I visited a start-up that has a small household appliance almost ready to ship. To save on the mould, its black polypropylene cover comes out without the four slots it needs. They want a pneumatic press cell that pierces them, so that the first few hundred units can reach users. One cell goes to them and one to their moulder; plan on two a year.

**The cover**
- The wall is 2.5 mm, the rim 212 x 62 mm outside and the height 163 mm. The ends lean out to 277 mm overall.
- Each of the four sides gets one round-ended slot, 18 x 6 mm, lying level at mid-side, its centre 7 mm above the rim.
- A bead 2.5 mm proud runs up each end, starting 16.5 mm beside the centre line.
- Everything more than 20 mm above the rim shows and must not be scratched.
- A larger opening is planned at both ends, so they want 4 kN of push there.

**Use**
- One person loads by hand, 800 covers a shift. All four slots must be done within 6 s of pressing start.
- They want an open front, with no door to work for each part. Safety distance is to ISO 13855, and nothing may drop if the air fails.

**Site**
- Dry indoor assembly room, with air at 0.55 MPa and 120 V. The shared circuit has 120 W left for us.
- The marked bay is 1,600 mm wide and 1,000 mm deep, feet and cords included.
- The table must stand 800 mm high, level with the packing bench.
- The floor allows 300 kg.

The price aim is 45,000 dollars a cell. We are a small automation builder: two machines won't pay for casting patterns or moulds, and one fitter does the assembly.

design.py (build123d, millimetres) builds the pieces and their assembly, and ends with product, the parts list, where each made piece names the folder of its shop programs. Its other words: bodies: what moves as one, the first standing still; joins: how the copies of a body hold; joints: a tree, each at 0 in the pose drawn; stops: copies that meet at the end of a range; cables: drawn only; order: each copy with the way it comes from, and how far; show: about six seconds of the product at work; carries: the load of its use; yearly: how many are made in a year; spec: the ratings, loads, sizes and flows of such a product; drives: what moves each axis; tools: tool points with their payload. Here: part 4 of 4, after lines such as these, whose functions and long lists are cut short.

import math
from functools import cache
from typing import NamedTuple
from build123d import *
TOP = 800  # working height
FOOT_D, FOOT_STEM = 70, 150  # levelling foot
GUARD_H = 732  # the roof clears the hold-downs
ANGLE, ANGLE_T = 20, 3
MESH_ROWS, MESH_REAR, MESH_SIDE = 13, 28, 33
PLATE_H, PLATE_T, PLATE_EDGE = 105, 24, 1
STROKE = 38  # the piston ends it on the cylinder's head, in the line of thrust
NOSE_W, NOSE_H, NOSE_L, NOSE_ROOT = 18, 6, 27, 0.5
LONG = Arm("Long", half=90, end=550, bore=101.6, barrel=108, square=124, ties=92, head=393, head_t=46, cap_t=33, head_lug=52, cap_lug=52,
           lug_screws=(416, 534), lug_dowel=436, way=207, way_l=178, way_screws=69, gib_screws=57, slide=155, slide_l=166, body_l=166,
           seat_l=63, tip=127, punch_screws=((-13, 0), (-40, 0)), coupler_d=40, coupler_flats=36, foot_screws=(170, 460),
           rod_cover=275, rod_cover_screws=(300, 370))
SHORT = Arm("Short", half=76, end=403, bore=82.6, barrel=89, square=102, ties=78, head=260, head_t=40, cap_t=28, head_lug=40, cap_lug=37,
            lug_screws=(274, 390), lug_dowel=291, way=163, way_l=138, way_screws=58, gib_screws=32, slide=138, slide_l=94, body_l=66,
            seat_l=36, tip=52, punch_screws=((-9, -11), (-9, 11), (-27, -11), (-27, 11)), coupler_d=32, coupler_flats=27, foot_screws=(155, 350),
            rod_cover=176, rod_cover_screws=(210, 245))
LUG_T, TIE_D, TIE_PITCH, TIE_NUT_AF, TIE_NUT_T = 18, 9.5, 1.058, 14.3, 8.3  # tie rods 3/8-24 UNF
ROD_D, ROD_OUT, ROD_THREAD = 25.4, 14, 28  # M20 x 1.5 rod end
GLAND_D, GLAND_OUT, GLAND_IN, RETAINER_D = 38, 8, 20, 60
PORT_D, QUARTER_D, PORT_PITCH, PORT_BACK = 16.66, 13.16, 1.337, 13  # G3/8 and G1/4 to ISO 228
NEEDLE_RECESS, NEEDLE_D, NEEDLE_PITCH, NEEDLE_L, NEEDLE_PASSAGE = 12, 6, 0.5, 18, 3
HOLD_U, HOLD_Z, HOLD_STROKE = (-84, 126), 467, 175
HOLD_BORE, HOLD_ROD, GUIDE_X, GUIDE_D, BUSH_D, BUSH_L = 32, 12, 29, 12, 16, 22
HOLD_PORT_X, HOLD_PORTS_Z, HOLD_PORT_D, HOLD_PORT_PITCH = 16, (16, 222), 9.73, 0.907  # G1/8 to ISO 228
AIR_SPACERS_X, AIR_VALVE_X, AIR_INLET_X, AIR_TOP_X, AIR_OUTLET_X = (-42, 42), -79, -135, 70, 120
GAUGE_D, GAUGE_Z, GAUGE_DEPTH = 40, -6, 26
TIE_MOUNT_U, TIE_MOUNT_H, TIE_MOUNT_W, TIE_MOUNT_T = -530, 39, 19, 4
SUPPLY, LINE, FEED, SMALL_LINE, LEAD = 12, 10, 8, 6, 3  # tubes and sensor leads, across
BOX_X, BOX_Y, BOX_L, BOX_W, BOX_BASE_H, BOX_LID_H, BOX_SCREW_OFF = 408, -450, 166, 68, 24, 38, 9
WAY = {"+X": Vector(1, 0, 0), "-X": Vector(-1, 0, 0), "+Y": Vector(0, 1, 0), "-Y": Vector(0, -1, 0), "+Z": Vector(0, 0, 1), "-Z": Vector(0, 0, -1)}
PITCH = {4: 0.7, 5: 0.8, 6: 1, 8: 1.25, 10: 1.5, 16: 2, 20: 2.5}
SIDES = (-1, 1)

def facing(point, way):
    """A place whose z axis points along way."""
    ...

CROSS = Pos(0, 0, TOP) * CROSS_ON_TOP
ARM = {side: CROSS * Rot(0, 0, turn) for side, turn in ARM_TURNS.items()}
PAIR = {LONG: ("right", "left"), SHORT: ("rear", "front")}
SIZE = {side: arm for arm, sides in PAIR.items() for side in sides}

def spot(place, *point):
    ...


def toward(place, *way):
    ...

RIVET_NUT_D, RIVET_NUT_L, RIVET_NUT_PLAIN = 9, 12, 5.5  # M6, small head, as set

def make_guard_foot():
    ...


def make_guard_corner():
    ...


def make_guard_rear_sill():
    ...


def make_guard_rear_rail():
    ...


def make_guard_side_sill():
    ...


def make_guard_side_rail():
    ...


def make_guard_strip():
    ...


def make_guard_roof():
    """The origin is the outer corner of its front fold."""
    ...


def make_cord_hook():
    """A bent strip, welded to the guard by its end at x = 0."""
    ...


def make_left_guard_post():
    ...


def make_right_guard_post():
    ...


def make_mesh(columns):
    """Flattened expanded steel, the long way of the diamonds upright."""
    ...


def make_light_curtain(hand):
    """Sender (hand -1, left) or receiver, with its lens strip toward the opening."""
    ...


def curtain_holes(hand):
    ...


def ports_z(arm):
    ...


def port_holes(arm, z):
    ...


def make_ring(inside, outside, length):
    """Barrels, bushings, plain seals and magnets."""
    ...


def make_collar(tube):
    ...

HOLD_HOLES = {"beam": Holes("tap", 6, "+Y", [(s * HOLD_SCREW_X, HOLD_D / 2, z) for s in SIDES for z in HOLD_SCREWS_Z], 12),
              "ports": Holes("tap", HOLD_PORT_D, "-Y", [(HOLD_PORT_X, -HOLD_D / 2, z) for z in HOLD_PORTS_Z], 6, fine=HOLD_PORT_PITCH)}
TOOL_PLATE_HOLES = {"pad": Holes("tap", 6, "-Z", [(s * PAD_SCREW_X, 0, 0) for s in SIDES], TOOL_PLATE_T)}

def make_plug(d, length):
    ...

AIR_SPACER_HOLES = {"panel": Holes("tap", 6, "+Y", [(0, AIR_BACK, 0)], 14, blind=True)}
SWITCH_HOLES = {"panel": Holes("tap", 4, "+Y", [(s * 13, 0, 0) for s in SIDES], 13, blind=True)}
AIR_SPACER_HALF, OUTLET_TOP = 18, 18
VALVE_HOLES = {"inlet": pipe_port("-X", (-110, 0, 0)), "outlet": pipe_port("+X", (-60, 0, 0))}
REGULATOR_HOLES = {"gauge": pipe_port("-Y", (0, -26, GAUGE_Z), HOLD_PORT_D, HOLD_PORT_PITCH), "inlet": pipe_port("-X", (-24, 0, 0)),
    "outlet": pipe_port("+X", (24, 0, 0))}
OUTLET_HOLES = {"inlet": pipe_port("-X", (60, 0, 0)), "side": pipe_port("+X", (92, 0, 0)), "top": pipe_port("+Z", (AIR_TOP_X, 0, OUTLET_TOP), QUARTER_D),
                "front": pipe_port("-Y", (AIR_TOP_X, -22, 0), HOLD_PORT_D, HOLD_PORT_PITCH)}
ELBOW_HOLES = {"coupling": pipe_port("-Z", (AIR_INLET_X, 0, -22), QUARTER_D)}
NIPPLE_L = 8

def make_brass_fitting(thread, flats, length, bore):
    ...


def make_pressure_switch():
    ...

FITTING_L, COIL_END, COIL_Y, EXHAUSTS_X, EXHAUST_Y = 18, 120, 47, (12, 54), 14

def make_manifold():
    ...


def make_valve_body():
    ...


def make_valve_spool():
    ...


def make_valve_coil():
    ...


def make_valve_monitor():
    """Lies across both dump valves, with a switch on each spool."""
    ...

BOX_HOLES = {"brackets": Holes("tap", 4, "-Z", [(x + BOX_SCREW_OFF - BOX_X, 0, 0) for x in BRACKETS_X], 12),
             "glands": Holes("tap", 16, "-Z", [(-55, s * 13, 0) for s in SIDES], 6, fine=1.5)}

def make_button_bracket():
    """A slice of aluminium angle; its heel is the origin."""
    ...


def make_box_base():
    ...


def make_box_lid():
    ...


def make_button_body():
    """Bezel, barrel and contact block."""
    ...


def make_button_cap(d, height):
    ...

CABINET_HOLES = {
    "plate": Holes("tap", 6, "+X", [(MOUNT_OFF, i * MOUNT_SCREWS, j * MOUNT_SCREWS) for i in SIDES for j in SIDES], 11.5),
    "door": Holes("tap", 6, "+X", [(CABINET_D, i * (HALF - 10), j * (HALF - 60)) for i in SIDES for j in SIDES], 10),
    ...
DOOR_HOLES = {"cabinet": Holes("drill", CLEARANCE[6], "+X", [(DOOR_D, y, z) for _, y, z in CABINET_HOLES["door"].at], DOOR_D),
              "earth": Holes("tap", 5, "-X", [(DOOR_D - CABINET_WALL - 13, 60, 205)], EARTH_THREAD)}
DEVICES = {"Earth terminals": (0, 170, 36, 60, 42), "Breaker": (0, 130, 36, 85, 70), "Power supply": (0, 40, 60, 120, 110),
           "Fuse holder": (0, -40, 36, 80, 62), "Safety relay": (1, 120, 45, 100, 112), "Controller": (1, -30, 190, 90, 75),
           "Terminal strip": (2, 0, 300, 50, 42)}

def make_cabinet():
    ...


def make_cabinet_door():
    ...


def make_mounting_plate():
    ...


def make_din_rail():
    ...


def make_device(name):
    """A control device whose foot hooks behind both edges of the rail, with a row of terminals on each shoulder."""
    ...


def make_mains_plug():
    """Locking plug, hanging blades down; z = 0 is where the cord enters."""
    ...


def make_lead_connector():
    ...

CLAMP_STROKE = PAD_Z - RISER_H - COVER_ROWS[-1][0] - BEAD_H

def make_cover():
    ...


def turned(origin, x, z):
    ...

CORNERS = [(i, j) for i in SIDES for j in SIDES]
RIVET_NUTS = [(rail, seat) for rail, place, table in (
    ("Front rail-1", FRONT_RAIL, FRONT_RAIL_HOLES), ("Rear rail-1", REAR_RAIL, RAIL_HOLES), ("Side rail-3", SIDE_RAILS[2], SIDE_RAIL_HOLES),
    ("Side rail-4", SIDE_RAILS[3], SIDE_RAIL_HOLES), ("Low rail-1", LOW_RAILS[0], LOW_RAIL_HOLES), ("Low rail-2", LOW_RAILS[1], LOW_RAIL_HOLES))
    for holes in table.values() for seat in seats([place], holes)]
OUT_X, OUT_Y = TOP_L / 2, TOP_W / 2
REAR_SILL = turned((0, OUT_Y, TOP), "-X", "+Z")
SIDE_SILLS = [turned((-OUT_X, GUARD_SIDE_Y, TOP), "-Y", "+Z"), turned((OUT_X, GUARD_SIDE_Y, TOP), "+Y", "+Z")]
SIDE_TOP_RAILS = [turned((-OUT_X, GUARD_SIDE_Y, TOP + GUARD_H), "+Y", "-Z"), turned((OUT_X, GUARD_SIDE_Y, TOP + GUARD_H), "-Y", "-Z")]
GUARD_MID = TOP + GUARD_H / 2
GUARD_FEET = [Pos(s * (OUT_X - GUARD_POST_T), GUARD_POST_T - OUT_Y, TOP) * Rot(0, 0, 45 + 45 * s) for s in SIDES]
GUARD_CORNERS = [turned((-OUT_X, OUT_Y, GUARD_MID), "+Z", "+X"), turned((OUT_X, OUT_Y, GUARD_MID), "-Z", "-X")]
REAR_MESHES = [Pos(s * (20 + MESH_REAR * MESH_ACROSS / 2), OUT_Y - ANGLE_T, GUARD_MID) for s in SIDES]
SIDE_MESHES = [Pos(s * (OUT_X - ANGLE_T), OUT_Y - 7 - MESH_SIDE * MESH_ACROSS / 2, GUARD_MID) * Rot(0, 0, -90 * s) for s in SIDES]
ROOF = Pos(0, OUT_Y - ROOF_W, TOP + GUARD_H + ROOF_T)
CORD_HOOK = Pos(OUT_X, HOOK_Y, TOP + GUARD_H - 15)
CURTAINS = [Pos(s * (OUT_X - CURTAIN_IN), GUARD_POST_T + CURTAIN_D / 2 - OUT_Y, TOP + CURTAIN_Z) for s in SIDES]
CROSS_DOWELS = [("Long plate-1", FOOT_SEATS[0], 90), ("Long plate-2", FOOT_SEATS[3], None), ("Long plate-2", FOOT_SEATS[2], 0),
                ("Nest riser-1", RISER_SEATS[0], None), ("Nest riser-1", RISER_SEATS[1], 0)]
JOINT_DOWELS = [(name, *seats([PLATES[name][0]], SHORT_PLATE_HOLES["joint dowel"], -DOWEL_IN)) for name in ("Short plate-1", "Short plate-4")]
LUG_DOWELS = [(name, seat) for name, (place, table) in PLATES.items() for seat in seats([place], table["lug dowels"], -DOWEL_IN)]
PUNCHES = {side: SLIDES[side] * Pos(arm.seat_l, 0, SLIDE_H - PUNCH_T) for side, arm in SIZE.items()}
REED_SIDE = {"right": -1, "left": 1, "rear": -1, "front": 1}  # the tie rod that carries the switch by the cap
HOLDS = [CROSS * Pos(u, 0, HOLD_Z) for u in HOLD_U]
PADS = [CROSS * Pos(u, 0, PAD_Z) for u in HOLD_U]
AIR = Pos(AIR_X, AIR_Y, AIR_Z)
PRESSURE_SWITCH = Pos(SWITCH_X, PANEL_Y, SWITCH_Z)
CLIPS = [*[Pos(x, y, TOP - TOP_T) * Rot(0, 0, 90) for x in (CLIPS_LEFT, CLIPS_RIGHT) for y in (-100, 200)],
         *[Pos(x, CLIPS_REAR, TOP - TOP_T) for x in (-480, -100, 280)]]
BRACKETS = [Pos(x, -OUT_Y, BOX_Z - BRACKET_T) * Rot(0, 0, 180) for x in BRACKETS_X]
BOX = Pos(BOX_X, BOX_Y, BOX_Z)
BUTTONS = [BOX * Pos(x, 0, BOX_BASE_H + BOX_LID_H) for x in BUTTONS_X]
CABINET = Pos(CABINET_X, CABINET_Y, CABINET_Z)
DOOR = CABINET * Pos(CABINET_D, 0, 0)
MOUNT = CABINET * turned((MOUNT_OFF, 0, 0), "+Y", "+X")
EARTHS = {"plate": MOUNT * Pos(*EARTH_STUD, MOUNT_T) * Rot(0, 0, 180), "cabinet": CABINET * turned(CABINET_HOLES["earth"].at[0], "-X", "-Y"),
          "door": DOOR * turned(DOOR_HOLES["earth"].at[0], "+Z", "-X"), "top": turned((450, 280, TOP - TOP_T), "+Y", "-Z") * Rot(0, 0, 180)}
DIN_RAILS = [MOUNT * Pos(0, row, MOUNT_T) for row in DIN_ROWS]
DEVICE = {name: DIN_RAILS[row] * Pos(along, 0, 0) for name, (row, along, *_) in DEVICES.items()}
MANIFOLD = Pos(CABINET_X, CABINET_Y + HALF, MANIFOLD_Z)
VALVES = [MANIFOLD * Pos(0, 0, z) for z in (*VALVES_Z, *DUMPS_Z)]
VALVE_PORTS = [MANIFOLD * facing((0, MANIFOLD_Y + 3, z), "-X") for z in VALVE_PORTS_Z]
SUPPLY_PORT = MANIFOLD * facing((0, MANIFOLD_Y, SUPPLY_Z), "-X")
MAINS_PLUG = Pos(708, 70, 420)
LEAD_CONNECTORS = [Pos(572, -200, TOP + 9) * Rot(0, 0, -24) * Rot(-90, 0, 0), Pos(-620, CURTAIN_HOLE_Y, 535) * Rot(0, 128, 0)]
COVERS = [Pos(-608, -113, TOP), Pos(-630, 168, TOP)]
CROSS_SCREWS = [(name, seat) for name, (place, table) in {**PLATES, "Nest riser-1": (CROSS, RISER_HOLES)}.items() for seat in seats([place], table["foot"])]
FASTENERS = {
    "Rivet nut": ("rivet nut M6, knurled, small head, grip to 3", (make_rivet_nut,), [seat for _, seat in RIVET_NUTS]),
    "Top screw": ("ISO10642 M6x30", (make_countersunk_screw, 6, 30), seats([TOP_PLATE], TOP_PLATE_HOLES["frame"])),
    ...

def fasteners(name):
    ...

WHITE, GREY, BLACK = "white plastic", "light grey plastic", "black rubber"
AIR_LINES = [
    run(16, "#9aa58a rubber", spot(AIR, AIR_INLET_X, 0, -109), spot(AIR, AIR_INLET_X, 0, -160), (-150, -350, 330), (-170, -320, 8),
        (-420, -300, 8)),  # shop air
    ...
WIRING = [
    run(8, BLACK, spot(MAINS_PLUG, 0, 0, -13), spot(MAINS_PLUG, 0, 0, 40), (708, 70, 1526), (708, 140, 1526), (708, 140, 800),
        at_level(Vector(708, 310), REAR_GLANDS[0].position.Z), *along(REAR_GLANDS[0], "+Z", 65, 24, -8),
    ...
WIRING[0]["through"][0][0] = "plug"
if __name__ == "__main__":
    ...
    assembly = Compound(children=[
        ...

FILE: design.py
        AIR * facing((92, 0, 0), "+X") * make_brass_fitting(PORT_D, 19, 12, 9),  # Outlet nipple-1
        AIR * Pos(AIR_OUTLET_X, 0, 23) * make_collar(SUPPLY),  # Outlet collar-1
        PRESSURE_SWITCH * make_pressure_switch(),  # Pressure switch-1
        *[at * make_button_bracket() for at in BRACKETS],  # Button bracket
        BOX * make_box_base(),  # Button box base-1
        BOX * Pos(0, 0, BOX_BASE_H) * make_box_lid(),  # Button box lid-1
        *[at * make_button_body() for at in BUTTONS],  # Button body
        BUTTONS[0] * Pos(0, 0, 8) * make_button_cap(26, 6),  # Start button-1
        BUTTONS[1] * Pos(0, 0, 8) * make_button_cap(28, 8),  # Ready lamp-1
        BUTTONS[2] * Pos(0, 0, 8) * make_button_cap(27, 5),  # Reset button-1
        BUTTONS[3] * Pos(0, 0, 8) * make_button_cap(29, 26),  # Stop button-1
        CABINET * make_cabinet(),  # Cabinet-1
        DOOR * make_cabinet_door(),  # Cabinet door-1
        MOUNT * make_mounting_plate(),  # Mounting plate-1
        *[at * make_din_rail() for at in DIN_RAILS],  # DIN rail
        DEVICE["Earth terminals"] * make_device("Earth terminals"),  # Earth terminals-1
        DEVICE["Breaker"] * make_device("Breaker"),  # Breaker-1
        DEVICE["Power supply"] * make_device("Power supply"),  # Power supply-1
        DEVICE["Fuse holder"] * make_device("Fuse holder"),  # Fuse holder-1
        DEVICE["Safety relay"] * make_device("Safety relay"),  # Safety relay-1
        DEVICE["Controller"] * make_device("Controller"),  # Controller-1
        DEVICE["Terminal strip"] * make_device("Terminal strip"),  # Terminal strip-1
        MANIFOLD * make_manifold(),  # Manifold-1
        *[at * make_valve_body() for at in VALVES],  # Valve body
        *[at * make_valve_spool() for at in VALVES],  # Valve spool
        *[at * make_valve_coil() for at in VALVES],  # Valve coil
        MANIFOLD * make_valve_monitor(),  # Valve monitor-1
        *[at * make_ring(FEED, 13, FITTING_L) for at in VALVE_PORTS],  # Valve fitting
        *[at * Pos(0, 0, FITTING_L) * make_collar(FEED) for at in VALVE_PORTS],  # Valve collar
        SUPPLY_PORT * make_ring(SUPPLY, 19, FITTING_L),  # Supply fitting-1
        *[MANIFOLD * Pos(x, EXHAUST_Y, 48) * make_plug(12, 26) for x in EXHAUSTS_X],  # Exhaust silencer
        Pos(-OUT_X, -OUT_Y, TOP) * make_left_guard_post(),  # Left guard post-1
        Pos(OUT_X, -OUT_Y, TOP) * make_right_guard_post(),  # Right guard post-1
        *[at * make_guard_foot() for at in GUARD_FEET],  # Guard foot
        *[at * make_guard_corner() for at in GUARD_CORNERS],  # Guard corner
        REAR_SILL * make_guard_rear_sill(),  # Guard rear sill-1
        turned((0, OUT_Y, TOP + GUARD_H), "+X", "-Z") * make_guard_rear_rail(),  # Guard rear rail-1
        *[at * make_guard_side_sill() for at in SIDE_SILLS],  # Guard side sill
        *[at * make_guard_side_rail() for at in SIDE_TOP_RAILS],  # Guard side rail
        Pos(0, OUT_Y - ANGLE_T / 2, GUARD_MID) * make_guard_strip(),  # Guard strip-1
        *[at * make_mesh(MESH_REAR) for at in REAR_MESHES],  # Rear mesh
        *[at * make_mesh(MESH_SIDE) for at in SIDE_MESHES],  # Side mesh
        ROOF * make_guard_roof(),  # Guard roof-1
        CORD_HOOK * make_cord_hook(),  # Cord hook-1
        CURTAINS[0] * make_light_curtain(-1),  # Curtain sender-1
        CURTAINS[1] * make_light_curtain(1),  # Curtain receiver-1
        *[at * make_lead_connector() for at in LEAD_CONNECTORS],  # Lead connector
        MAINS_PLUG * make_mains_plug(),  # Mains plug-1
        *[at * make_cover() for at in COVERS],  # Moulded cover
        *fasteners("Rivet nut"),  # Rivet nut
        *fasteners("Top screw"),  # Top screw
        *fasteners("Bar screw"),  # Bar screw
        *fasteners("Foot nut"),  # Foot nut
        *fasteners("Cross screw"),  # Cross screw
        *fasteners("Cross dowel"),  # Cross dowel
        *fasteners("Joint screw"),  # Joint screw
        *fasteners("Joint dowel"),  # Joint dowel
        *fasteners("Stripper screw"),  # Stripper screw
        *fasteners("Way screw"),  # Way screw
        *fasteners("Liner screw"),  # Liner screw
        *fasteners("Gib screw"),  # Gib screw
        *fasteners("Keeper screw"),  # Keeper screw
        *fasteners("Long punch screw"),  # Long punch screw
        *fasteners("Short punch screw"),  # Short punch screw
        *fasteners("Die screw"),  # Die screw
        *fasteners("Jam nut"),  # Jam nut
        *fasteners("Lug screw"),  # Lug screw
        *fasteners("Lug dowel"),  # Lug dowel
        *fasteners("Rod cover screw"),  # Rod cover screw
        *fasteners("Post foot screw"),  # Post foot screw
        *fasteners("Post screw"),  # Post screw
        *fasteners("Spacer screw"),  # Spacer screw
        *fasteners("Beam screw"),  # Beam screw
        *fasteners("Hold-down screw"),  # Hold-down screw
        *fasteners("Pad washer"),  # Pad washer
        *fasteners("Pad screw"),  # Pad screw
        *fasteners("Regulator screw"),  # Regulator screw
        *fasteners("Union screw"),  # Union screw
        *fasteners("Junction screw"),  # Junction screw
        *fasteners("Panel screw"),  # Panel screw
        *fasteners("Air set screw"),  # Air set screw
        *fasteners("Switch screw"),  # Switch screw
        *fasteners("Bracket screw"),  # Bracket screw
        *fasteners("Box screw"),  # Box screw
        *fasteners("Cabinet screw"),  # Cabinet screw
        *fasteners("Mounting screw"),  # Mounting screw
        *fasteners("Rail screw"),  # Rail screw
        *fasteners("Earth lock washer"),  # Earth lock washer
        *fasteners("Earth lug"),  # Earth lug
        *fasteners("Earth screw"),  # Earth screw
        *fasteners("Earth nut"),  # Earth nut
        *fasteners("Door screw"),  # Door screw
        *fasteners("Manifold screw"),  # Manifold screw
        *fasteners("Cable gland"),  # Cable gland
        *fasteners("Small gland"),  # Small gland
        *fasteners("Guard screw"),  # Guard screw
        *fasteners("Guard foot screw"),  # Guard foot screw
        *fasteners("Curtain screw"),  # Curtain screw
        *fasteners("Roof screw"),  # Roof screw
    ])


# ---------------------------------------------------------------- product

BENCH_PAINT, GUARD_PAINT, BLACK_ANODISED = "#b2c3c3 paint", "#e87f25 paint", "#15181c paint"
S235, ALUMINIUM, TOOL_STEEL = "mild steel S235", "aluminium 6061-T6", "tool steel O1"
BENCH = ("Leg", "Front rail", "Rear rail", "Side rail", "Low rail", "Foot block", "Foot plate")
GUARD = ("Left guard post", "Right guard post", "Guard foot", "Guard corner", "Guard rear sill", "Guard rear rail", "Guard side sill", "Guard side rail", "Guard strip",
         "Cord hook")


def made(material, finish, *names):
    return {name: {"folder": name.lower().replace(" ", "_"), "material": material, "finish": finish} for name in names}


def bought(unit, parts):
    """The parts of one bought unit; each is name: (material, finish) or (material, finish, further words)."""
    return {name: {"bought": unit, "material": material, "finish": finish, **(more[0] if more else {})} for name, (material, finish, *more) in parts.items()}


def thread(male, d, pitch, start, end):
    return {"male": male, "d": d, "pitch": pitch, "from": list(start), "to": list(end)}


def tapped(table):
    return {"threads": [thread(False, h.size, h.pitch, p, Vector(p) - WAY[h.face] * h.depth) for h in table.values() if h.kind == "tap" for p in h.at]}


def nipple(d, pitch=PORT_PITCH, at=(0, 0, 0), way="-Z"):
    return {"threads": [thread(True, d, pitch, at, Vector(at) + WAY[way] * NIPPLE_L)]}


def copies(name, *numbers):
    return [f"{name}-{n}" for n in numbers]


def nth(name, k, each=1):
    """The k-th set of this many copies."""
    return copies(name, *range(k * each + 1, (k + 1) * each + 1))


def every(name, count):
    return nth(name, 0, count)


def put(names, way, travel, frame=Location()):
    return {"put": names, "from": [round(v, 5) for v in toward(frame, *way)], "travel": travel}


def fasten(name, numbers=None, travel=60):
    """Steps that put these fasteners in along their axes."""
    places, ways = FASTENERS[name][2], {}
    for n in numbers or range(1, len(places) + 1):
        ways.setdefault(tuple(round(v, 5) + 0 for v in toward(places[n - 1], 0, 0, 1)), []).append(f"{name}-{n}")
    return [put(names, way, travel) for way, names in ways.items()]


def earth(name, travel=25):
    return [step for piece in ("Earth lock washer", "Earth lug", "Earth screw") for step in fasten(piece, [[*EARTHS].index(name) + 1], travel)]


def aside(group, steps, way, travel, frame=Location()):
    return [{"group": group, "steps": steps}, put([f"@{group}"], way, travel, frame)]


UP, DOWN, FRONT, BACK, LEFT, RIGHT = (0, 0, 1), (0, 0, -1), (0, -1, 0), (0, 1, 0), (-1, 0, 0), (1, 0, 0)
NITRILE, STEEL, BRASS = ("rubber NBR", "black rubber"), ("steel C45", "steel"), ("brass C360", "brass")
BLACK_PLASTIC, RED_PLASTIC, DIE_CAST = ("PBT-GF30", "black plastic"), ("acetal (POM)", "#d8452c plastic"), ("aluminium A380", "#aebfbd paint")
CYLINDER_FIXED = {"cylinder head": 1, "cylinder cap": 1, "barrel": 1, "barrel seal": 2, "tie rod": 4, "tie nut": 8, "rod bushing": 1, "retainer": 1,
                  "bushing seal": 1, "rod seal": 1, "wiper": 1, "cushion seal": 1, "cushion needle": 1}
CYLINDER_MOVING = {"piston rod": 1, "piston": 1, "piston seal": 2, "magnet": 1}
HOLD_FIXED = {"Hold-down body": 1, "Hold-down gland": 1, "Hold-down rod seal": 1, "Hold-down cap": 1, "Guide bushing": 4, "Hold-down stud": 2, "Slot switch": 2}
HOLD_MOVING = {"Hold-down piston": 1, "Hold-down magnet": 1, "Hold-down piston seal": 2, "Hold-down rod": 1, "Guide rod": 2, "Tool plate": 1,
    "Tool plate screw": 3}
PRESSURE, MOST_PRESSURE = 0.55, 0.586  # MPa; the cell is rated for 85 psi


def cylinder(arm):
    n, (head_z, cap_z), retainer = arm.name, ports_z(arm), (RETAINER_D, 1.5, (0, 0, 0), (0, 0, 6))
    return bought(f"tie-rod air cylinder, bore {arm.bore}, stroke {STROKE}, cushioned at the head, centre-line lugs", {
        f"{n} cylinder head": (ALUMINIUM, BLACK_ANODISED, {"threads": [*tapped(port_holes(arm, head_z))["threads"], thread(False, *retainer),
            thread(False, NEEDLE_D, NEEDLE_PITCH, (0, arm.ties / 2, 3), (0, arm.ties / 2, NEEDLE_L))]}),
        f"{n} cylinder cap": (ALUMINIUM, BLACK_ANODISED, tapped(port_holes(arm, cap_z))),
        f"{n} barrel": ("aluminium 6063-T6", "aluminium"), f"{n} barrel seal": NITRILE,
        f"{n} tie rod": (*STEEL, {"threads": [thread(True, TIE_D, TIE_PITCH, (0, 0, z), (0, 0, z + TIE_NUT_T + 2)) for z in (-TIE_NUT_T - 2, arm.length)]}),
        f"{n} tie nut": ("steel C45", "zinc steel", {"threads": [thread(False, TIE_D, TIE_PITCH, (0, 0, 0), (0, 0, TIE_NUT_T))]}),
        f"{n} rod bushing": ("phosphor bronze", "brass"), f"{n} retainer": (ALUMINIUM, BLACK_ANODISED, {"threads": [thread(True, *retainer)]}),
        f"{n} bushing seal": NITRILE, f"{n} rod seal": NITRILE, f"{n} cushion seal": NITRILE,
        f"{n} cushion needle": ("steel C45", "blackened steel", {"threads": [thread(True, NEEDLE_D, NEEDLE_PITCH, (0, 0, 1), (0, 0, NEEDLE_L))]}),
        f"{n} wiper": ("TPU", "black rubber"), f"{n} piston": (ALUMINIUM, "aluminium"), f"{n} piston seal": NITRILE, f"{n} magnet": NITRILE,
        f"{n} piston rod": ("hardened shaft steel", "chrome", {"threads": [thread(True, 20, 1.5, (0, 0, -ROD_OUT), (0, 0, -ROD_OUT - ROD_THREAD))]})})


def elbow(unit, name, d, pitch):
    return bought(unit, {f"{name} stem": (*BRASS, {"threads": [thread(True, d, pitch, (0, 0, 0), (0, 0, -d / 2))]}), f"{name} body": BLACK_PLASTIC,
            f"{name} collar": RED_PLASTIC})


LOCKOUT = bought("modular lock-out valve G3/8 with silencer",
    {"Lock-out valve": (*DIE_CAST, tapped(VALVE_HOLES)), "Lock-out handle": RED_PLASTIC, "Silencer": ("HDPE", WHITE)})
FILTER_REGULATOR = bought("modular filter-regulator, 5 micron, 0.05 to 0.85 MPa", {
    "Regulator body": (*DIE_CAST, tapped(REGULATOR_HOLES)), "Regulator knob": BLACK_PLASTIC, "Knob ring": ("acetal (POM)", "orange plastic"),
    "Regulator stem": BRASS,
    "Filter element": ("HDPE", WHITE), "Filter bowl": ("PC", "dark grey plastic"), "Bowl guard": ("steel DC01", "#7f9c9c paint")})
OUTLET = bought("modular outlet block G3/8", {"Outlet block": (*DIE_CAST, tapped(OUTLET_HOLES))})
MODULE_LINK = bought("module link G3/8 with wall bracket", {"Spacer bolt": ("steel C45", "blackened steel"), "Air set spacer": (*DIE_CAST, {"threads": [
    *tapped(AIR_SPACER_HOLES)["threads"], *[thread(True, PORT_D, PORT_PITCH, (s * AIR_SPACER_HALF, 0, 0), (s * (AIR_SPACER_HALF + NIPPLE_L), 0, 0))
        for s in SIDES]]})})
PRESSURE_GAUGE = bought("pressure gauge 0 to 1 MPa, G1/8", {
    "Gauge case": ("ABS", "dark grey plastic", nipple(HOLD_PORT_D, HOLD_PORT_PITCH, (0, 0, -GAUGE_DEPTH))), "Gauge dial": (ALUMINIUM, "white paint"),
    "Gauge needle": (ALUMINIUM, "black paint")})
OUTLET_ELBOW = bought("push-in elbow G3/8, 12 mm", {"Outlet nipple": (*BRASS, nipple(PORT_D)), "Outlet elbow": BLACK_PLASTIC, "Outlet collar": RED_PLASTIC})
FITTINGS = {
    **bought("blanking plug G1/8", {"Port plug": (*BRASS, nipple(HOLD_PORT_D, HOLD_PORT_PITCH))}),
    **bought("push-in fitting G1/4, 10 mm", {"Top fitting": (*BRASS, nipple(QUARTER_D))}),
    **bought("street elbow G3/8 to G1/4", {"Inlet elbow": (*BRASS,
        {"threads": nipple(PORT_D, at=(-110, 0, 0), way="+X")["threads"] + tapped(ELBOW_HOLES)["threads"]})}),
    **bought("quick coupling G1/4 with hose tail", {"Quick coupling": (*BRASS, nipple(QUARTER_D, at=(0, 0, -22), way="+Z"))})}
PAD_REGULATOR = bought("in-line pressure regulator 0.1 to 0.7 MPa with free return, on a bracket, with push-in elbow and fork", {
    "Pad regulator body": (ALUMINIUM, "aluminium"), "Pad regulator sleeve": (ALUMINIUM, "#1b6fae paint"), "Pad regulator nipple": BRASS,
    "Pad regulator inlet": BLACK_PLASTIC, "Pad regulator fork": BLACK_PLASTIC, "Pad regulator collar": RED_PLASTIC})
CHECK_VALVE = bought("counterbalance check valve, relieving at 0.05 MPa, with bleed button, 8 mm push-in, with fork",
    {"Check valve": BLACK_PLASTIC, "Check valve fork": BLACK_PLASTIC, "Check valve collar": RED_PLASTIC, "Check fork collar": RED_PLASTIC})
BUTTON_BOX = bought("four-way control station 24 V: start, ready lamp, reset, two-channel emergency stop", {
    "Button box base": ("PC", "#2c4d60 plastic", tapped(BOX_HOLES)), "Button box lid": ("PC", "#c5d2c8 plastic"), "Button body": BLACK_PLASTIC,
    "Start button": ("PC", "green plastic"), "Ready lamp": ("PC", WHITE), "Reset button": ("PC", "#1c58b5 plastic"), "Stop button": ("PC", "#b8402c plastic")})
VALVE_ISLAND = bought("valve manifold: three 5/2 solenoid valves and two soft-start dump valves in series with spool switches, coils 24 V 2 W", {
    "Manifold": (ALUMINIUM, BLACK_ANODISED), "Valve body": DIE_CAST, "Valve spool": (ALUMINIUM, "aluminium"), "Valve coil": BLACK_PLASTIC,
    "Valve monitor": BLACK_PLASTIC, "Valve fitting": BLACK_PLASTIC,
    "Valve collar": RED_PLASTIC, "Supply fitting": BLACK_PLASTIC, "Exhaust silencer": ("sintered bronze", "brass")})
SEVERAL = {"Button body": 4, "Valve body": 5, "Valve spool": 5, "Valve coil": 5, "Valve fitting": 6, "Valve collar": 6, "Exhaust silencer": 2,
           "Pad regulator collar": 2, "Check fork collar": 2}
RATINGS = {"Earth terminals": ("earth terminal block, six ways, 2.5 mm2", 90), "Breaker": ("two-pole circuit breaker 120 V 6 A", 220),
           "Power supply": ("power supply 120 V to 24 V 5 A", 620), "Fuse holder": ("two fuse holders 24 V with 4 A fuses", 110),
           "Safety relay": ("safety relay 24 V with two two-channel inputs, reset loop, three safety contacts and a signal contact", 300),
           "Controller": ("PLC 24 V, 24 inputs, 8 outputs", 550), "Terminal strip": ("terminal strip, 48 ways, 24 V 10 A", 450)}


def whole(unit):
    return [copy for name in unit for copy in every(name, SEVERAL.get(name, 1))]


def parts(counts, k, prefix=""):
    return [copy for name, count in counts.items() for copy in nth(prefix + name, k, count)]


PIECES = {
    **made(S235, BENCH_PAINT, *BENCH), **made(S235, GUARD_PAINT, *GUARD), **made(S235, "dark grey paint", "Cabinet bar"),
    **made(ALUMINIUM, "aluminium", "Top plate", "Bridge post", "Post foot", "Bridge spacer", "Bridge beam", "Button bracket", "Short plate"),
    **made(S235, "steel", "Long plate", "Nest riser"), **made("steel C45", "steel", "Long way", "Short way", "Long slide", "Short slide"),
    **made("steel C45", "steel", "Stripper"), **made("steel C45", "blackened steel", "Long coupler", "Short coupler"),
    **made("phosphor bronze", "bronze", "Long liner", "Short liner"), **made("cast iron", "steel", "Long keeper", "Short keeper"),
    **made(TOOL_STEEL, "steel", "Long gib", "Short gib", "Long punch", "Short punch", "End die"), **made(TOOL_STEEL, "blackened steel", "Centre die"),
    **made("acetal (POM)", WHITE, "Pad"), **made("aluminium 5052-H32", "aluminium", "Air panel", "Guard roof", "Long rod cover", "Short rod cover"),
    **made("galvanised steel DX51D", "zinc steel", "Mounting plate"),
    **{name: {"bought": standard, **({"finish": "blackened steel"} if standard.startswith("ISO4762") else {})} for name, (standard, *_) in FASTENERS.items()},
    **bought(FASTENERS["Earth lock washer"][0], {"Earth lock washer": ("spring steel", "zinc steel")}),
    **bought(FASTENERS["Earth lug"][0], {"Earth lug": ("copper", "zinc steel")}),
    **bought(FASTENERS["Rivet nut"][0], {"Rivet nut": ("cold-heading steel C10C", "zinc steel", {
        "threads": [thread(False, 6, PITCH[6], (0, 0, -RIVET_NUT_PLAIN), (0, 0, -RIVET_NUT_L))]})}),
    **bought(FASTENERS["Gib screw"][0], {"Gib screw": ("alloy steel 42CrMo4", "blackened steel",
        {"threads": [thread(True, 6, PITCH[6], (0, 0, 0), (0, 0, -35))]})}),
    **cylinder(LONG), **cylinder(SHORT), **LOCKOUT, **FILTER_REGULATOR, **OUTLET, **MODULE_LINK, **PRESSURE_GAUGE, **OUTLET_ELBOW, **FITTINGS, **PAD_REGULATOR,
    **CHECK_VALVE, **BUTTON_BOX, **VALVE_ISLAND,
    **elbow("elbow speed control G3/8, meter-in, 10 mm push-in", "Elbow", PORT_D, PORT_PITCH),
    **elbow("elbow speed control G1/8, meter-in, 6 mm push-in", "Small elbow", HOLD_PORT_D, HOLD_PORT_PITCH),
    **bought(f"guided air cylinder, bore {HOLD_BORE}, stroke {HOLD_STROKE}, with two reed switches 24 V", {
        "Hold-down body": ("aluminium 6063-T6", "#dfe6e4 paint", tapped(HOLD_HOLES)), "Hold-down gland": (ALUMINIUM, "aluminium"),
        "Hold-down rod seal": NITRILE, "Hold-down cap": (ALUMINIUM, "aluminium"),
        "Guide bushing": ("sintered bronze", "bronze"), "Hold-down stud": BRASS, "Slot switch": ("PA6", "dark grey plastic"),
        "Hold-down piston": (ALUMINIUM, "aluminium"), "Hold-down magnet": NITRILE,
        "Hold-down piston seal": NITRILE, "Hold-down rod": ("hardened shaft steel", "chrome"), "Guide rod": ("hardened shaft steel", "chrome"),
        "Tool plate": (ALUMINIUM, BLACK_ANODISED, tapped(TOOL_PLATE_HOLES)), "Tool plate screw": STEEL}),
    **bought(f"levelling foot M16, {FOOT_D} across", {"Levelling foot": (S235, "blackened steel",
        {"threads": [thread(True, 16, PITCH[16], (0, 0, 30), (0, 0, FOOT_STEM))]})}),
    **bought("flattened expanded steel 3/4 no. 13, rear panel", {"Rear mesh": (S235, GUARD_PAINT)}),
    **bought("flattened expanded steel 3/4 no. 13, side panel", {"Side mesh": (S235, GUARD_PAINT)}),
    **bought("safety light curtain sender 24 V 3 W, 14 mm resolution", {"Curtain sender": (ALUMINIUM, "black paint", {"grams": 1100, **tapped(curtain_holes(-1))})}),
    **bought("safety light curtain receiver 24 V 4 W", {"Curtain receiver": (ALUMINIUM, "black paint", {"grams": 1100, **tapped(curtain_holes(1))})}),
    **bought("reed switch 24 V on a tie-rod clip", {"Reed switch": ("PA6", WHITE)}),
    **bought("self-adhesive cable clip, 5 mm", {"Cable clip": ("PA6", WHITE)}),
    **bought(f"self-adhesive cable tie mount {TIE_MOUNT_W} x {TIE_MOUNT_W}", {"Tie mount": ("PA6", WHITE)}),
    **bought("push-in Y union, 8 mm to two of 10 mm", {"Y union": BLACK_PLASTIC}),
    **bought("sensor junction box 24 V, twelve M8 sockets", {"Junction box": ("PBT-GF30", "yellow plastic", {"grams": 190})}),
    **bought("pressure switch 24 V, 0.1 to 0.7 MPa", {"Pressure switch": ("PBT-GF30", "#3a6f85 plastic", tapped(SWITCH_HOLES))}),
    **bought("steel enclosure 500 x 500 x 180 on skids", {"Cabinet": ("steel DC01", "#86abb0 paint", tapped(CABINET_HOLES))}),
    **bought("screw-on door for enclosure 500 x 500", {"Cabinet door": ("steel DC01", "#86abb0 paint", tapped(DOOR_HOLES))}),
    **bought("top-hat rail 35 x 7.5", {"DIN rail": ("steel DC01", "zinc steel")}),
    **{name: {"bought": f"{unit}, with rail clip", "material": "PC-ABS V0", "finish": GREY, "grams": grams} for name, (unit, grams) in RATINGS.items()},
    **bought("locking mains plug 120 V 15 A, earthed", {"Mains plug": ("PA6", "yellow plastic")}),
    **bought("in-line cable connector M12, 24 V", {"Lead connector": ("PA6", "dark grey plastic")}),
    **bought("the customer's moulded cover", {"Moulded cover": ("PP", "black plastic", {"prop": True})})}  # supplied to be worked on, not bought

# Bench and guard are MIG welded, then drilled to the top plate's pattern, then painted; the mesh is tacked all round at every third strand.
WELDS = [
    *[(f"Leg-{k + 1}", other) for k, (i, j) in enumerate(CORNERS) for other in (
        f"Foot plate-{k + 1}", f"Foot block-{k + 1}", f"Low rail-{1 + (j > 0)}", f"Side rail-{1 + (i > 0)}", f"Side rail-{3 + (i > 0)}",
        "Rear rail-1" if j > 0 else "Front rail-1")],
    *[(f"Guard corner-{k}", other) for k in (1, 2) for other in ("Guard rear sill-1", "Guard rear rail-1", f"Guard side sill-{k}", f"Guard side rail-{k}")],
    *[(post, f"Guard side {rail}-{k}") for k, post in ((1, "Left guard post-1"), (2, "Right guard post-1")) for rail in ("sill", "rail")],
    *[(inner, f"Guard rear {rail}-1") for inner in ("Guard strip-1", *every("Rear mesh", 2)) for rail in ("sill", "rail")],
    *[(f"Side mesh-{k}", f"Guard side {rail}-{k}") for k in (1, 2) for rail in ("sill", "rail")],
    ("Cord hook-1", "Guard side rail-2"),
    *[(f"Foot block-{k + 1}", other) for k, (_, j) in enumerate(CORNERS) for other in (f"Foot plate-{k + 1}", f"Low rail-{1 + (j > 0)}")],
    *[pair for k, post in ((1, "Left guard post-1"), (2, "Right guard post-1")) for pair in (
        (f"Guard foot-{k}", post), (f"Side mesh-{k}", post), (f"Side mesh-{k}", f"Guard corner-{k}"),
        (f"Rear mesh-{k}", f"Guard corner-{k}"), (f"Rear mesh-{k}", "Guard strip-1"))]]
JOINS = [
    *[[a, b, "weld"] for a, b in WELDS],
    *[[f"Rivet nut-{k}", rail, "crimp"] for k, (rail, _) in enumerate(RIVET_NUTS, 1)],
    *[[f"{name}-{k}", copy, "press"] for name, dowels in (("Cross dowel", CROSS_DOWELS), ("Joint dowel", JOINT_DOWELS), ("Lug dowel", LUG_DOWELS))
      for k, (copy, *_) in enumerate(dowels, 1)],
    *[[f"{name}-1", f"DIN rail-{row + 1}", "clamp"] for name, (row, *_) in DEVICES.items()],
    *[[switch, f"{arm.name} tie rod-{4 * PAIR[arm].index(side) + 3 + s}", "snap"] for k, (side, arm) in enumerate(SIZE.items())
      for switch, s in zip(nth("Reed switch", k, 2), (-REED_SIDE[side], REED_SIDE[side]))],
    *[[clip, "Top plate-1", "glue"] for clip in every("Cable clip", len(CLIPS))], ["Tie mount-1", "Long plate-1", "glue"],
    *[[copy, "Top plate-1", "rests"] for copy in (*every("Moulded cover", 2), "Lead connector-1")]]

BODIES, JOINTS, STOPS, DRIVES, TOOLS, ARM_STEPS = {"frame": ["Top plate-1"]}, [], [], [], [], {}
for k, (side, arm) in enumerate(SIZE.items()):
    n, own, name, frame = arm.name, PAIR[arm].index(side), f"{side} slide", ARM[side]
    copy = {piece: f"{n} {piece}-{own + 1}" for piece in ("way", "liner", "gib", "slide", "punch", "coupler", "barrel", "piston", "cylinder cap", "cylinder head")}
    punch_screws = range(own * len(arm.punch_screws) + 1, (own + 1) * len(arm.punch_screws) + 1)
    BODIES[name] = [copy["slide"], copy["punch"], copy["coupler"], f"Jam nut-{k + 1}", *copies(f"{n} punch screw", *punch_screws),
            *parts(CYLINDER_MOVING, own, f"{n} ")]
    JOINTS.append({"name": name, "type": "slide", "on": "frame", "moves": name, "at": spot(frame, arm.way, 0, PLATE_H), "axis": toward(frame, *LEFT),
            "range": [0, STROKE]})
    STOPS += [{"joint": name, "at": 0, "between": [copy["piston"], copy["cylinder cap"]]},
            {"joint": name, "at": STROKE, "between": [copy["piston"], copy["cylinder head"]]}]
    push = math.pi / 4 * arm.bore ** 2
    DRIVES.append({"joint": name, "by": [copy["barrel"], copy["piston"]], "rated": round(PRESSURE * push), "peak": round(MOST_PRESSURE * push), "speed": 100,
            "brake": False})
    TOOLS.append({"on": copy["punch"], "at": spot(PUNCHES[side], -arm.punch_l, 0, NOSE_H / 2), "payload_kg": 0})
    ARM_STEPS[side] = [
        put([copy["liner"]], UP, 40), *fasten("Liner screw", (2 * k + 1, 2 * k + 2)), put([copy["gib"]], UP, 40), *fasten("Gib screw", (2 * k + 1, 2 * k + 2)),
        put([copy["slide"]], UP, 50), put(nth(f"{n} keeper", own, 2), UP, 30), *fasten("Keeper screw", range(6 * k + 1, 6 * k + 7)),
        put([copy["punch"]], UP, 30), *fasten(f"{n} punch screw", punch_screws),
        *aside(f"{side} cylinder", [put(parts({**CYLINDER_FIXED, **CYLINDER_MOVING}, own, f"{n} "), UP, 10), *fasten("Jam nut", [k + 1], 30),
                                    put([copy["coupler"]], LEFT, 30, frame)], UP, 140)]
HOLD_STEPS = []
for k, name in enumerate(("left pad", "right pad")):
    BODIES[name] = [f"Pad-{k + 1}", *nth("Pad washer", k, 2), *nth("Pad screw", k, 2), *parts(HOLD_MOVING, k)]
    JOINTS.append({"name": name, "type": "slide", "on": "frame", "moves": name, "at": HOLDS[k].position, "axis": DOWN, "range": [0, HOLD_STROKE]})
    STOPS += [{"joint": name, "at": at, "between": [f"Hold-down piston-{k + 1}", f"Hold-down {end}-{k + 1}"]}
            for at, end in ((0, "cap"), (HOLD_STROKE, "gland"))]
    push = math.pi / 4 * HOLD_BORE ** 2
    DRIVES.append({"joint": name, "by": [f"Hold-down body-{k + 1}", f"Hold-down piston-{k + 1}"], "rated": round(PRESSURE * push),
            "peak": round(MOST_PRESSURE * push), "speed": 200, "brake": False})
    TOOLS.append({"on": f"Pad-{k + 1}", "at": PADS[k].position, "payload_kg": 0})
    HOLD_STEPS += [put(parts({**HOLD_FIXED, **HOLD_MOVING}, k), FRONT, 80, CROSS), *fasten("Hold-down screw", range(4 * k + 1, 4 * k + 5))]
BODIES["plug"] = ["Mains plug-1"]
JOINTS.append({"name": "plug", "type": "ball", "on": "frame", "moves": "plug", "at": MAINS_PLUG.position, "axis": toward(MAINS_PLUG, *UP), "slack": True})


def fasten_in(name, table, *pieces):
    """The steps for those fasteners of a table that go into these copies."""
    return fasten(name, [k for k, (copy, *_) in enumerate(table, 1) if copy in pieces], 100)


def way_screws(side, wall):
    first = 4 * [*SIZE].index(side) + {"gib": 1, "fixed": 3}[wall]
    return fasten("Way screw", (first, first + 1))


def half_cross(side, long, located, loose, joint_screws):
    """A long plate with its short arm, screwed together as they stand on a surface plate; the way sets the arm's width."""
    return {"group": f"{side} half", "steps": [
        put([long], UP, 10), *fasten_in("Cross dowel", CROSS_DOWELS, long),
        *aside(f"{side} plate", [put([located], UP, 10), *fasten_in("Joint dowel", JOINT_DOWELS, located)], RIGHT, 30, ARM[side]),
        *fasten("Joint screw", joint_screws[:2]), put([f"Short way-{PAIR[SHORT].index(side) + 1}"], RIGHT, 30, CROSS), *way_screws(side, "fixed"),
        put([loose], RIGHT, 30, CROSS), *way_screws(side, "gib"), *fasten("Joint screw", joint_screws[2:])]}


ORDER = [
    # the bench
    put(every("Foot plate", 4), UP, 20), put(every("Leg", 4), UP, 40), put(every("Foot block", 4), UP, 700), put(every("Low rail", 2), UP, 650),
    put(copies("Side rail", 1, 2), UP, 650), put(["Front rail-1", "Rear rail-1"], UP, 60), put(copies("Side rail", 3, 4), UP, 60),
    *aside("feet", [put(every("Levelling foot", 4), DOWN, 10), put(every("Foot nut", 4), UP, 70)], DOWN, 60),
    *fasten("Rivet nut", travel=20), put(every("Cabinet bar", 2), UP, 30), *fasten("Bar screw"),
    put(["Top plate-1"], UP, 40), *fasten("Top screw"),
    # the cross
    half_cross("rear", "Long plate-2", "Short plate-4", "Short plate-3", (7, 8, 5, 6)), put(["@rear half"], UP, 40),
    *fasten_in("Cross screw", CROSS_SCREWS, "Long plate-2", "Short plate-3", "Short plate-4"),
    put(every("Long way", 2), FRONT, 30, CROSS), *way_screws("right", "fixed"), *way_screws("left", "fixed"),
    half_cross("front", "Long plate-1", "Short plate-1", "Short plate-2", (1, 2, 3, 4)), {"put": ["@front half"], "path": [toward(CROSS, *FRONT), [0, 0, 120]]},
    *way_screws("right", "gib"), *way_screws("left", "gib"), *fasten_in("Cross screw", CROSS_SCREWS, "Long plate-1", "Short plate-1", "Short plate-2"),
    *aside("nest", [put(["Nest riser-1"], UP, 10), *fasten_in("Cross dowel", CROSS_DOWELS, "Nest riser-1"), put(["Centre die-1"], UP, 30),
                    put(every("End die", 2), UP, 30), *fasten("Die screw"), *[put([f"Stripper-{k}"], RIGHT, 20, ARM[side]) for k, side in enumerate(SIZE, 1)],
                    *fasten("Stripper screw")], UP, 130),
    *fasten_in("Cross screw", CROSS_SCREWS, "Nest riser-1"), *fasten("Lug dowel"),
    *[step for side in (*PAIR[SHORT], *PAIR[LONG]) for step in ARM_STEPS[side]], *fasten("Lug screw"), put(["Tie mount-1"], FRONT, 20, CROSS),
    # each rod cover slips under the upper tie nuts of its cylinder
    *[{"put": [name], "path": [toward(ARM[side], -14, 0, 0), [0, 0, 60]]} for side, name in (("right", "Long rod cover-1"), ("front", "Short rod cover-1"))],
    *fasten("Rod cover screw"),
    put(every("Reed switch", 8), UP, 30),
    *[put(parts({"stem": 1, "body": 1, "collar": 1}, k, "Elbow "), UP, 30) for k in range(8)],
    # the bridge
    put(every("Post foot", 4), UP, 120), *fasten("Post foot screw"), put(every("Bridge post", 4), UP, 120), *fasten("Post screw"),
    *aside("beam", [put(["Bridge beam-1"], UP, 10), put(["Bridge spacer-1"], LEFT, 30, CROSS), put(["Bridge spacer-2"], RIGHT, 30, CROSS),
        *fasten("Beam screw")], UP, 90),
    *fasten("Spacer screw"), *HOLD_STEPS, put(every("Pad", 2), DOWN, 40), *fasten("Pad washer"), *fasten("Pad screw"),
    *[put(parts({"stem": 1, "body": 1, "collar": 1}, k, "Small elbow "), FRONT, 30, CROSS) for k in range(4)],
    put(whole(PAD_REGULATOR), RIGHT, 80, CROSS), *fasten("Regulator screw"), put(whole(CHECK_VALVE), UP, 30),

    # air and controls
    put(every("Cable clip", len(CLIPS)), DOWN, 80), put(every("Y union", 4), DOWN, 40), put(["Junction box-1"], DOWN, 40),
    *fasten("Union screw"), *fasten("Junction screw"),
    *aside("air panel", [
        put(["Air panel-1"], UP, 10), put(["Pressure switch-1"], FRONT, 40), *fasten("Switch screw"),
        *aside("air set", [
            put(whole(FILTER_REGULATOR), UP, 10), *[put([f"Air set spacer-{k}", f"Spacer bolt-{k}"], way, 30) for k, way in ((1, LEFT), (2, RIGHT))],
            put(whole(LOCKOUT), LEFT, 30), put(whole(OUTLET), RIGHT, 30), put(whole(PRESSURE_GAUGE), FRONT, 20), put(["Port plug-1"], FRONT, 20),
            put(whole(OUTLET_ELBOW), RIGHT, 20),
            put(["Top fitting-1"], UP, 20), put(["Inlet elbow-1"], LEFT, 20), put(["Quick coupling-1"], DOWN, 20)], FRONT, 80), *fasten("Air set screw")], DOWN,
                60),
    *fasten("Panel screw"), put(every("Button bracket", 2), FRONT, 40), *fasten("Bracket screw"),
    *aside("buttons", [put(whole(BUTTON_BOX), UP, 10), *fasten("Cable gland", (1, 2))], FRONT, 120), *fasten("Box screw"),
    *aside("cabinet", [
        put(["Cabinet-1"], UP, 10), *fasten("Cable gland", (3, 4, 5, 6)), *fasten("Small gland"), put(whole(VALVE_ISLAND), BACK, 40), *fasten("Manifold screw"),
        *aside("controls", [put(["Mounting plate-1"], RIGHT, 10), put(every("DIN rail", 3), RIGHT, 20), *fasten("Rail screw"),
                            *[put([f"{name}-1"], BACK, 420) for name in sorted(DEVICES, key=lambda name: DEVICES[name][1])],
                            *earth("plate"), *fasten("Earth nut")], RIGHT, 200),
        *fasten("Mounting screw"), *earth("cabinet")], RIGHT, 330),
    *fasten("Cabinet screw", (1, 2)), {"put": copies("Cabinet screw", 3, 4), "path": [[0, 0, 50], [150, 0, 0]]}, *earth("top", 80),
    *aside("door", [put(["Cabinet door-1"], UP, 10), *earth("door")], RIGHT, 100), *fasten("Door screw"),
    # the guard
    *aside("guard", [
        put(["Guard rear sill-1"], UP, 10), put(every("Guard corner", 2), BACK, 40), put(["Guard strip-1"], BACK, 30), put(["Guard rear rail-1"], UP, 40),
        put(every("Guard side sill", 2), FRONT, 30), put(every("Guard side rail", 2), FRONT, 30), put(["Left guard post-1", "Right guard post-1"], FRONT, 80),
        put(every("Rear mesh", 2), FRONT, 60), put(["Side mesh-1"], RIGHT, 80), put(["Side mesh-2"], LEFT, 80), put(every("Guard foot", 2), DOWN, 20),
        put(["Cord hook-1"], RIGHT, 20)], UP, 720),
    *[{"put": copies("Guard screw", *numbers), "path": [[0, 0, 300], [30 * v for v in inward], [0, 0, 420]]}
        for numbers, inward in (((1, 2, 3, 4), FRONT), ((5, 6, 7), RIGHT), ((8, 9, 10), LEFT))],
    *fasten("Guard foot screw", travel=720), put(["Curtain sender-1"], RIGHT, 70), put(["Curtain receiver-1"], LEFT, 70), *fasten("Curtain screw"),
    put(["Guard roof-1"], UP, 40), *fasten("Roof screw"),
    put(["Lead connector-1"], UP, 40), {"put": ["Lead connector-2"], "path": [[30, 0, 0], [0, -200, 0]]}, put(["Mains plug-1"], DOWN, 40),
    {"put": every("Moulded cover", 2), "path": [[0, 0, 250], [70, 0, 0], [0, -800, 0]]}]  # in through the open front, under the roof


def pose(seconds, pads, long, short):
    return {"move": {"left pad": pads, "right pad": pads, "left slide": long, "right slide": long, "front slide": short, "rear slide": short},
            "seconds": seconds}


product = {
    "name": "Four-slide pneumatic press cell",
    "yearly": 2,  # a special machine, built to order
    "pieces": PIECES,
    "bodies": BODIES,
    "joins": JOINS,
    "joints": JOINTS,
    "stops": STOPS,
    "drives": DRIVES,
    "tools": TOOLS,
    "cables": AIR_LINES + WIRING,
    "order": ORDER,
    "show": [pose(1.2, CLAMP_STROKE, 0, 0), pose(0.8, CLAMP_STROKE, STROKE, 0), pose(0.8, CLAMP_STROKE, STROKE, STROKE), pose(0.6, CLAMP_STROKE, STROKE, STROKE),
             pose(1, CLAMP_STROKE, 0, 0), pose(1.4, 0, 0, 0)],
    "carries": [{"on": ["Centre die-1"], "newtons": 30 + 2 * DRIVES[-1]["rated"]}],  # the work, and both pads on it
    "spec": {"grams": 287000,
             "volts": 120, "watts": 120,
             "flows": [{"of": "air", "bar": 10 * PRESSURE, "in": spot(AIR, AIR_INLET_X, 0, -104), "out": spot(AIR, AIR_OUTLET_X, 0, 18), "bore": 5}]},
}
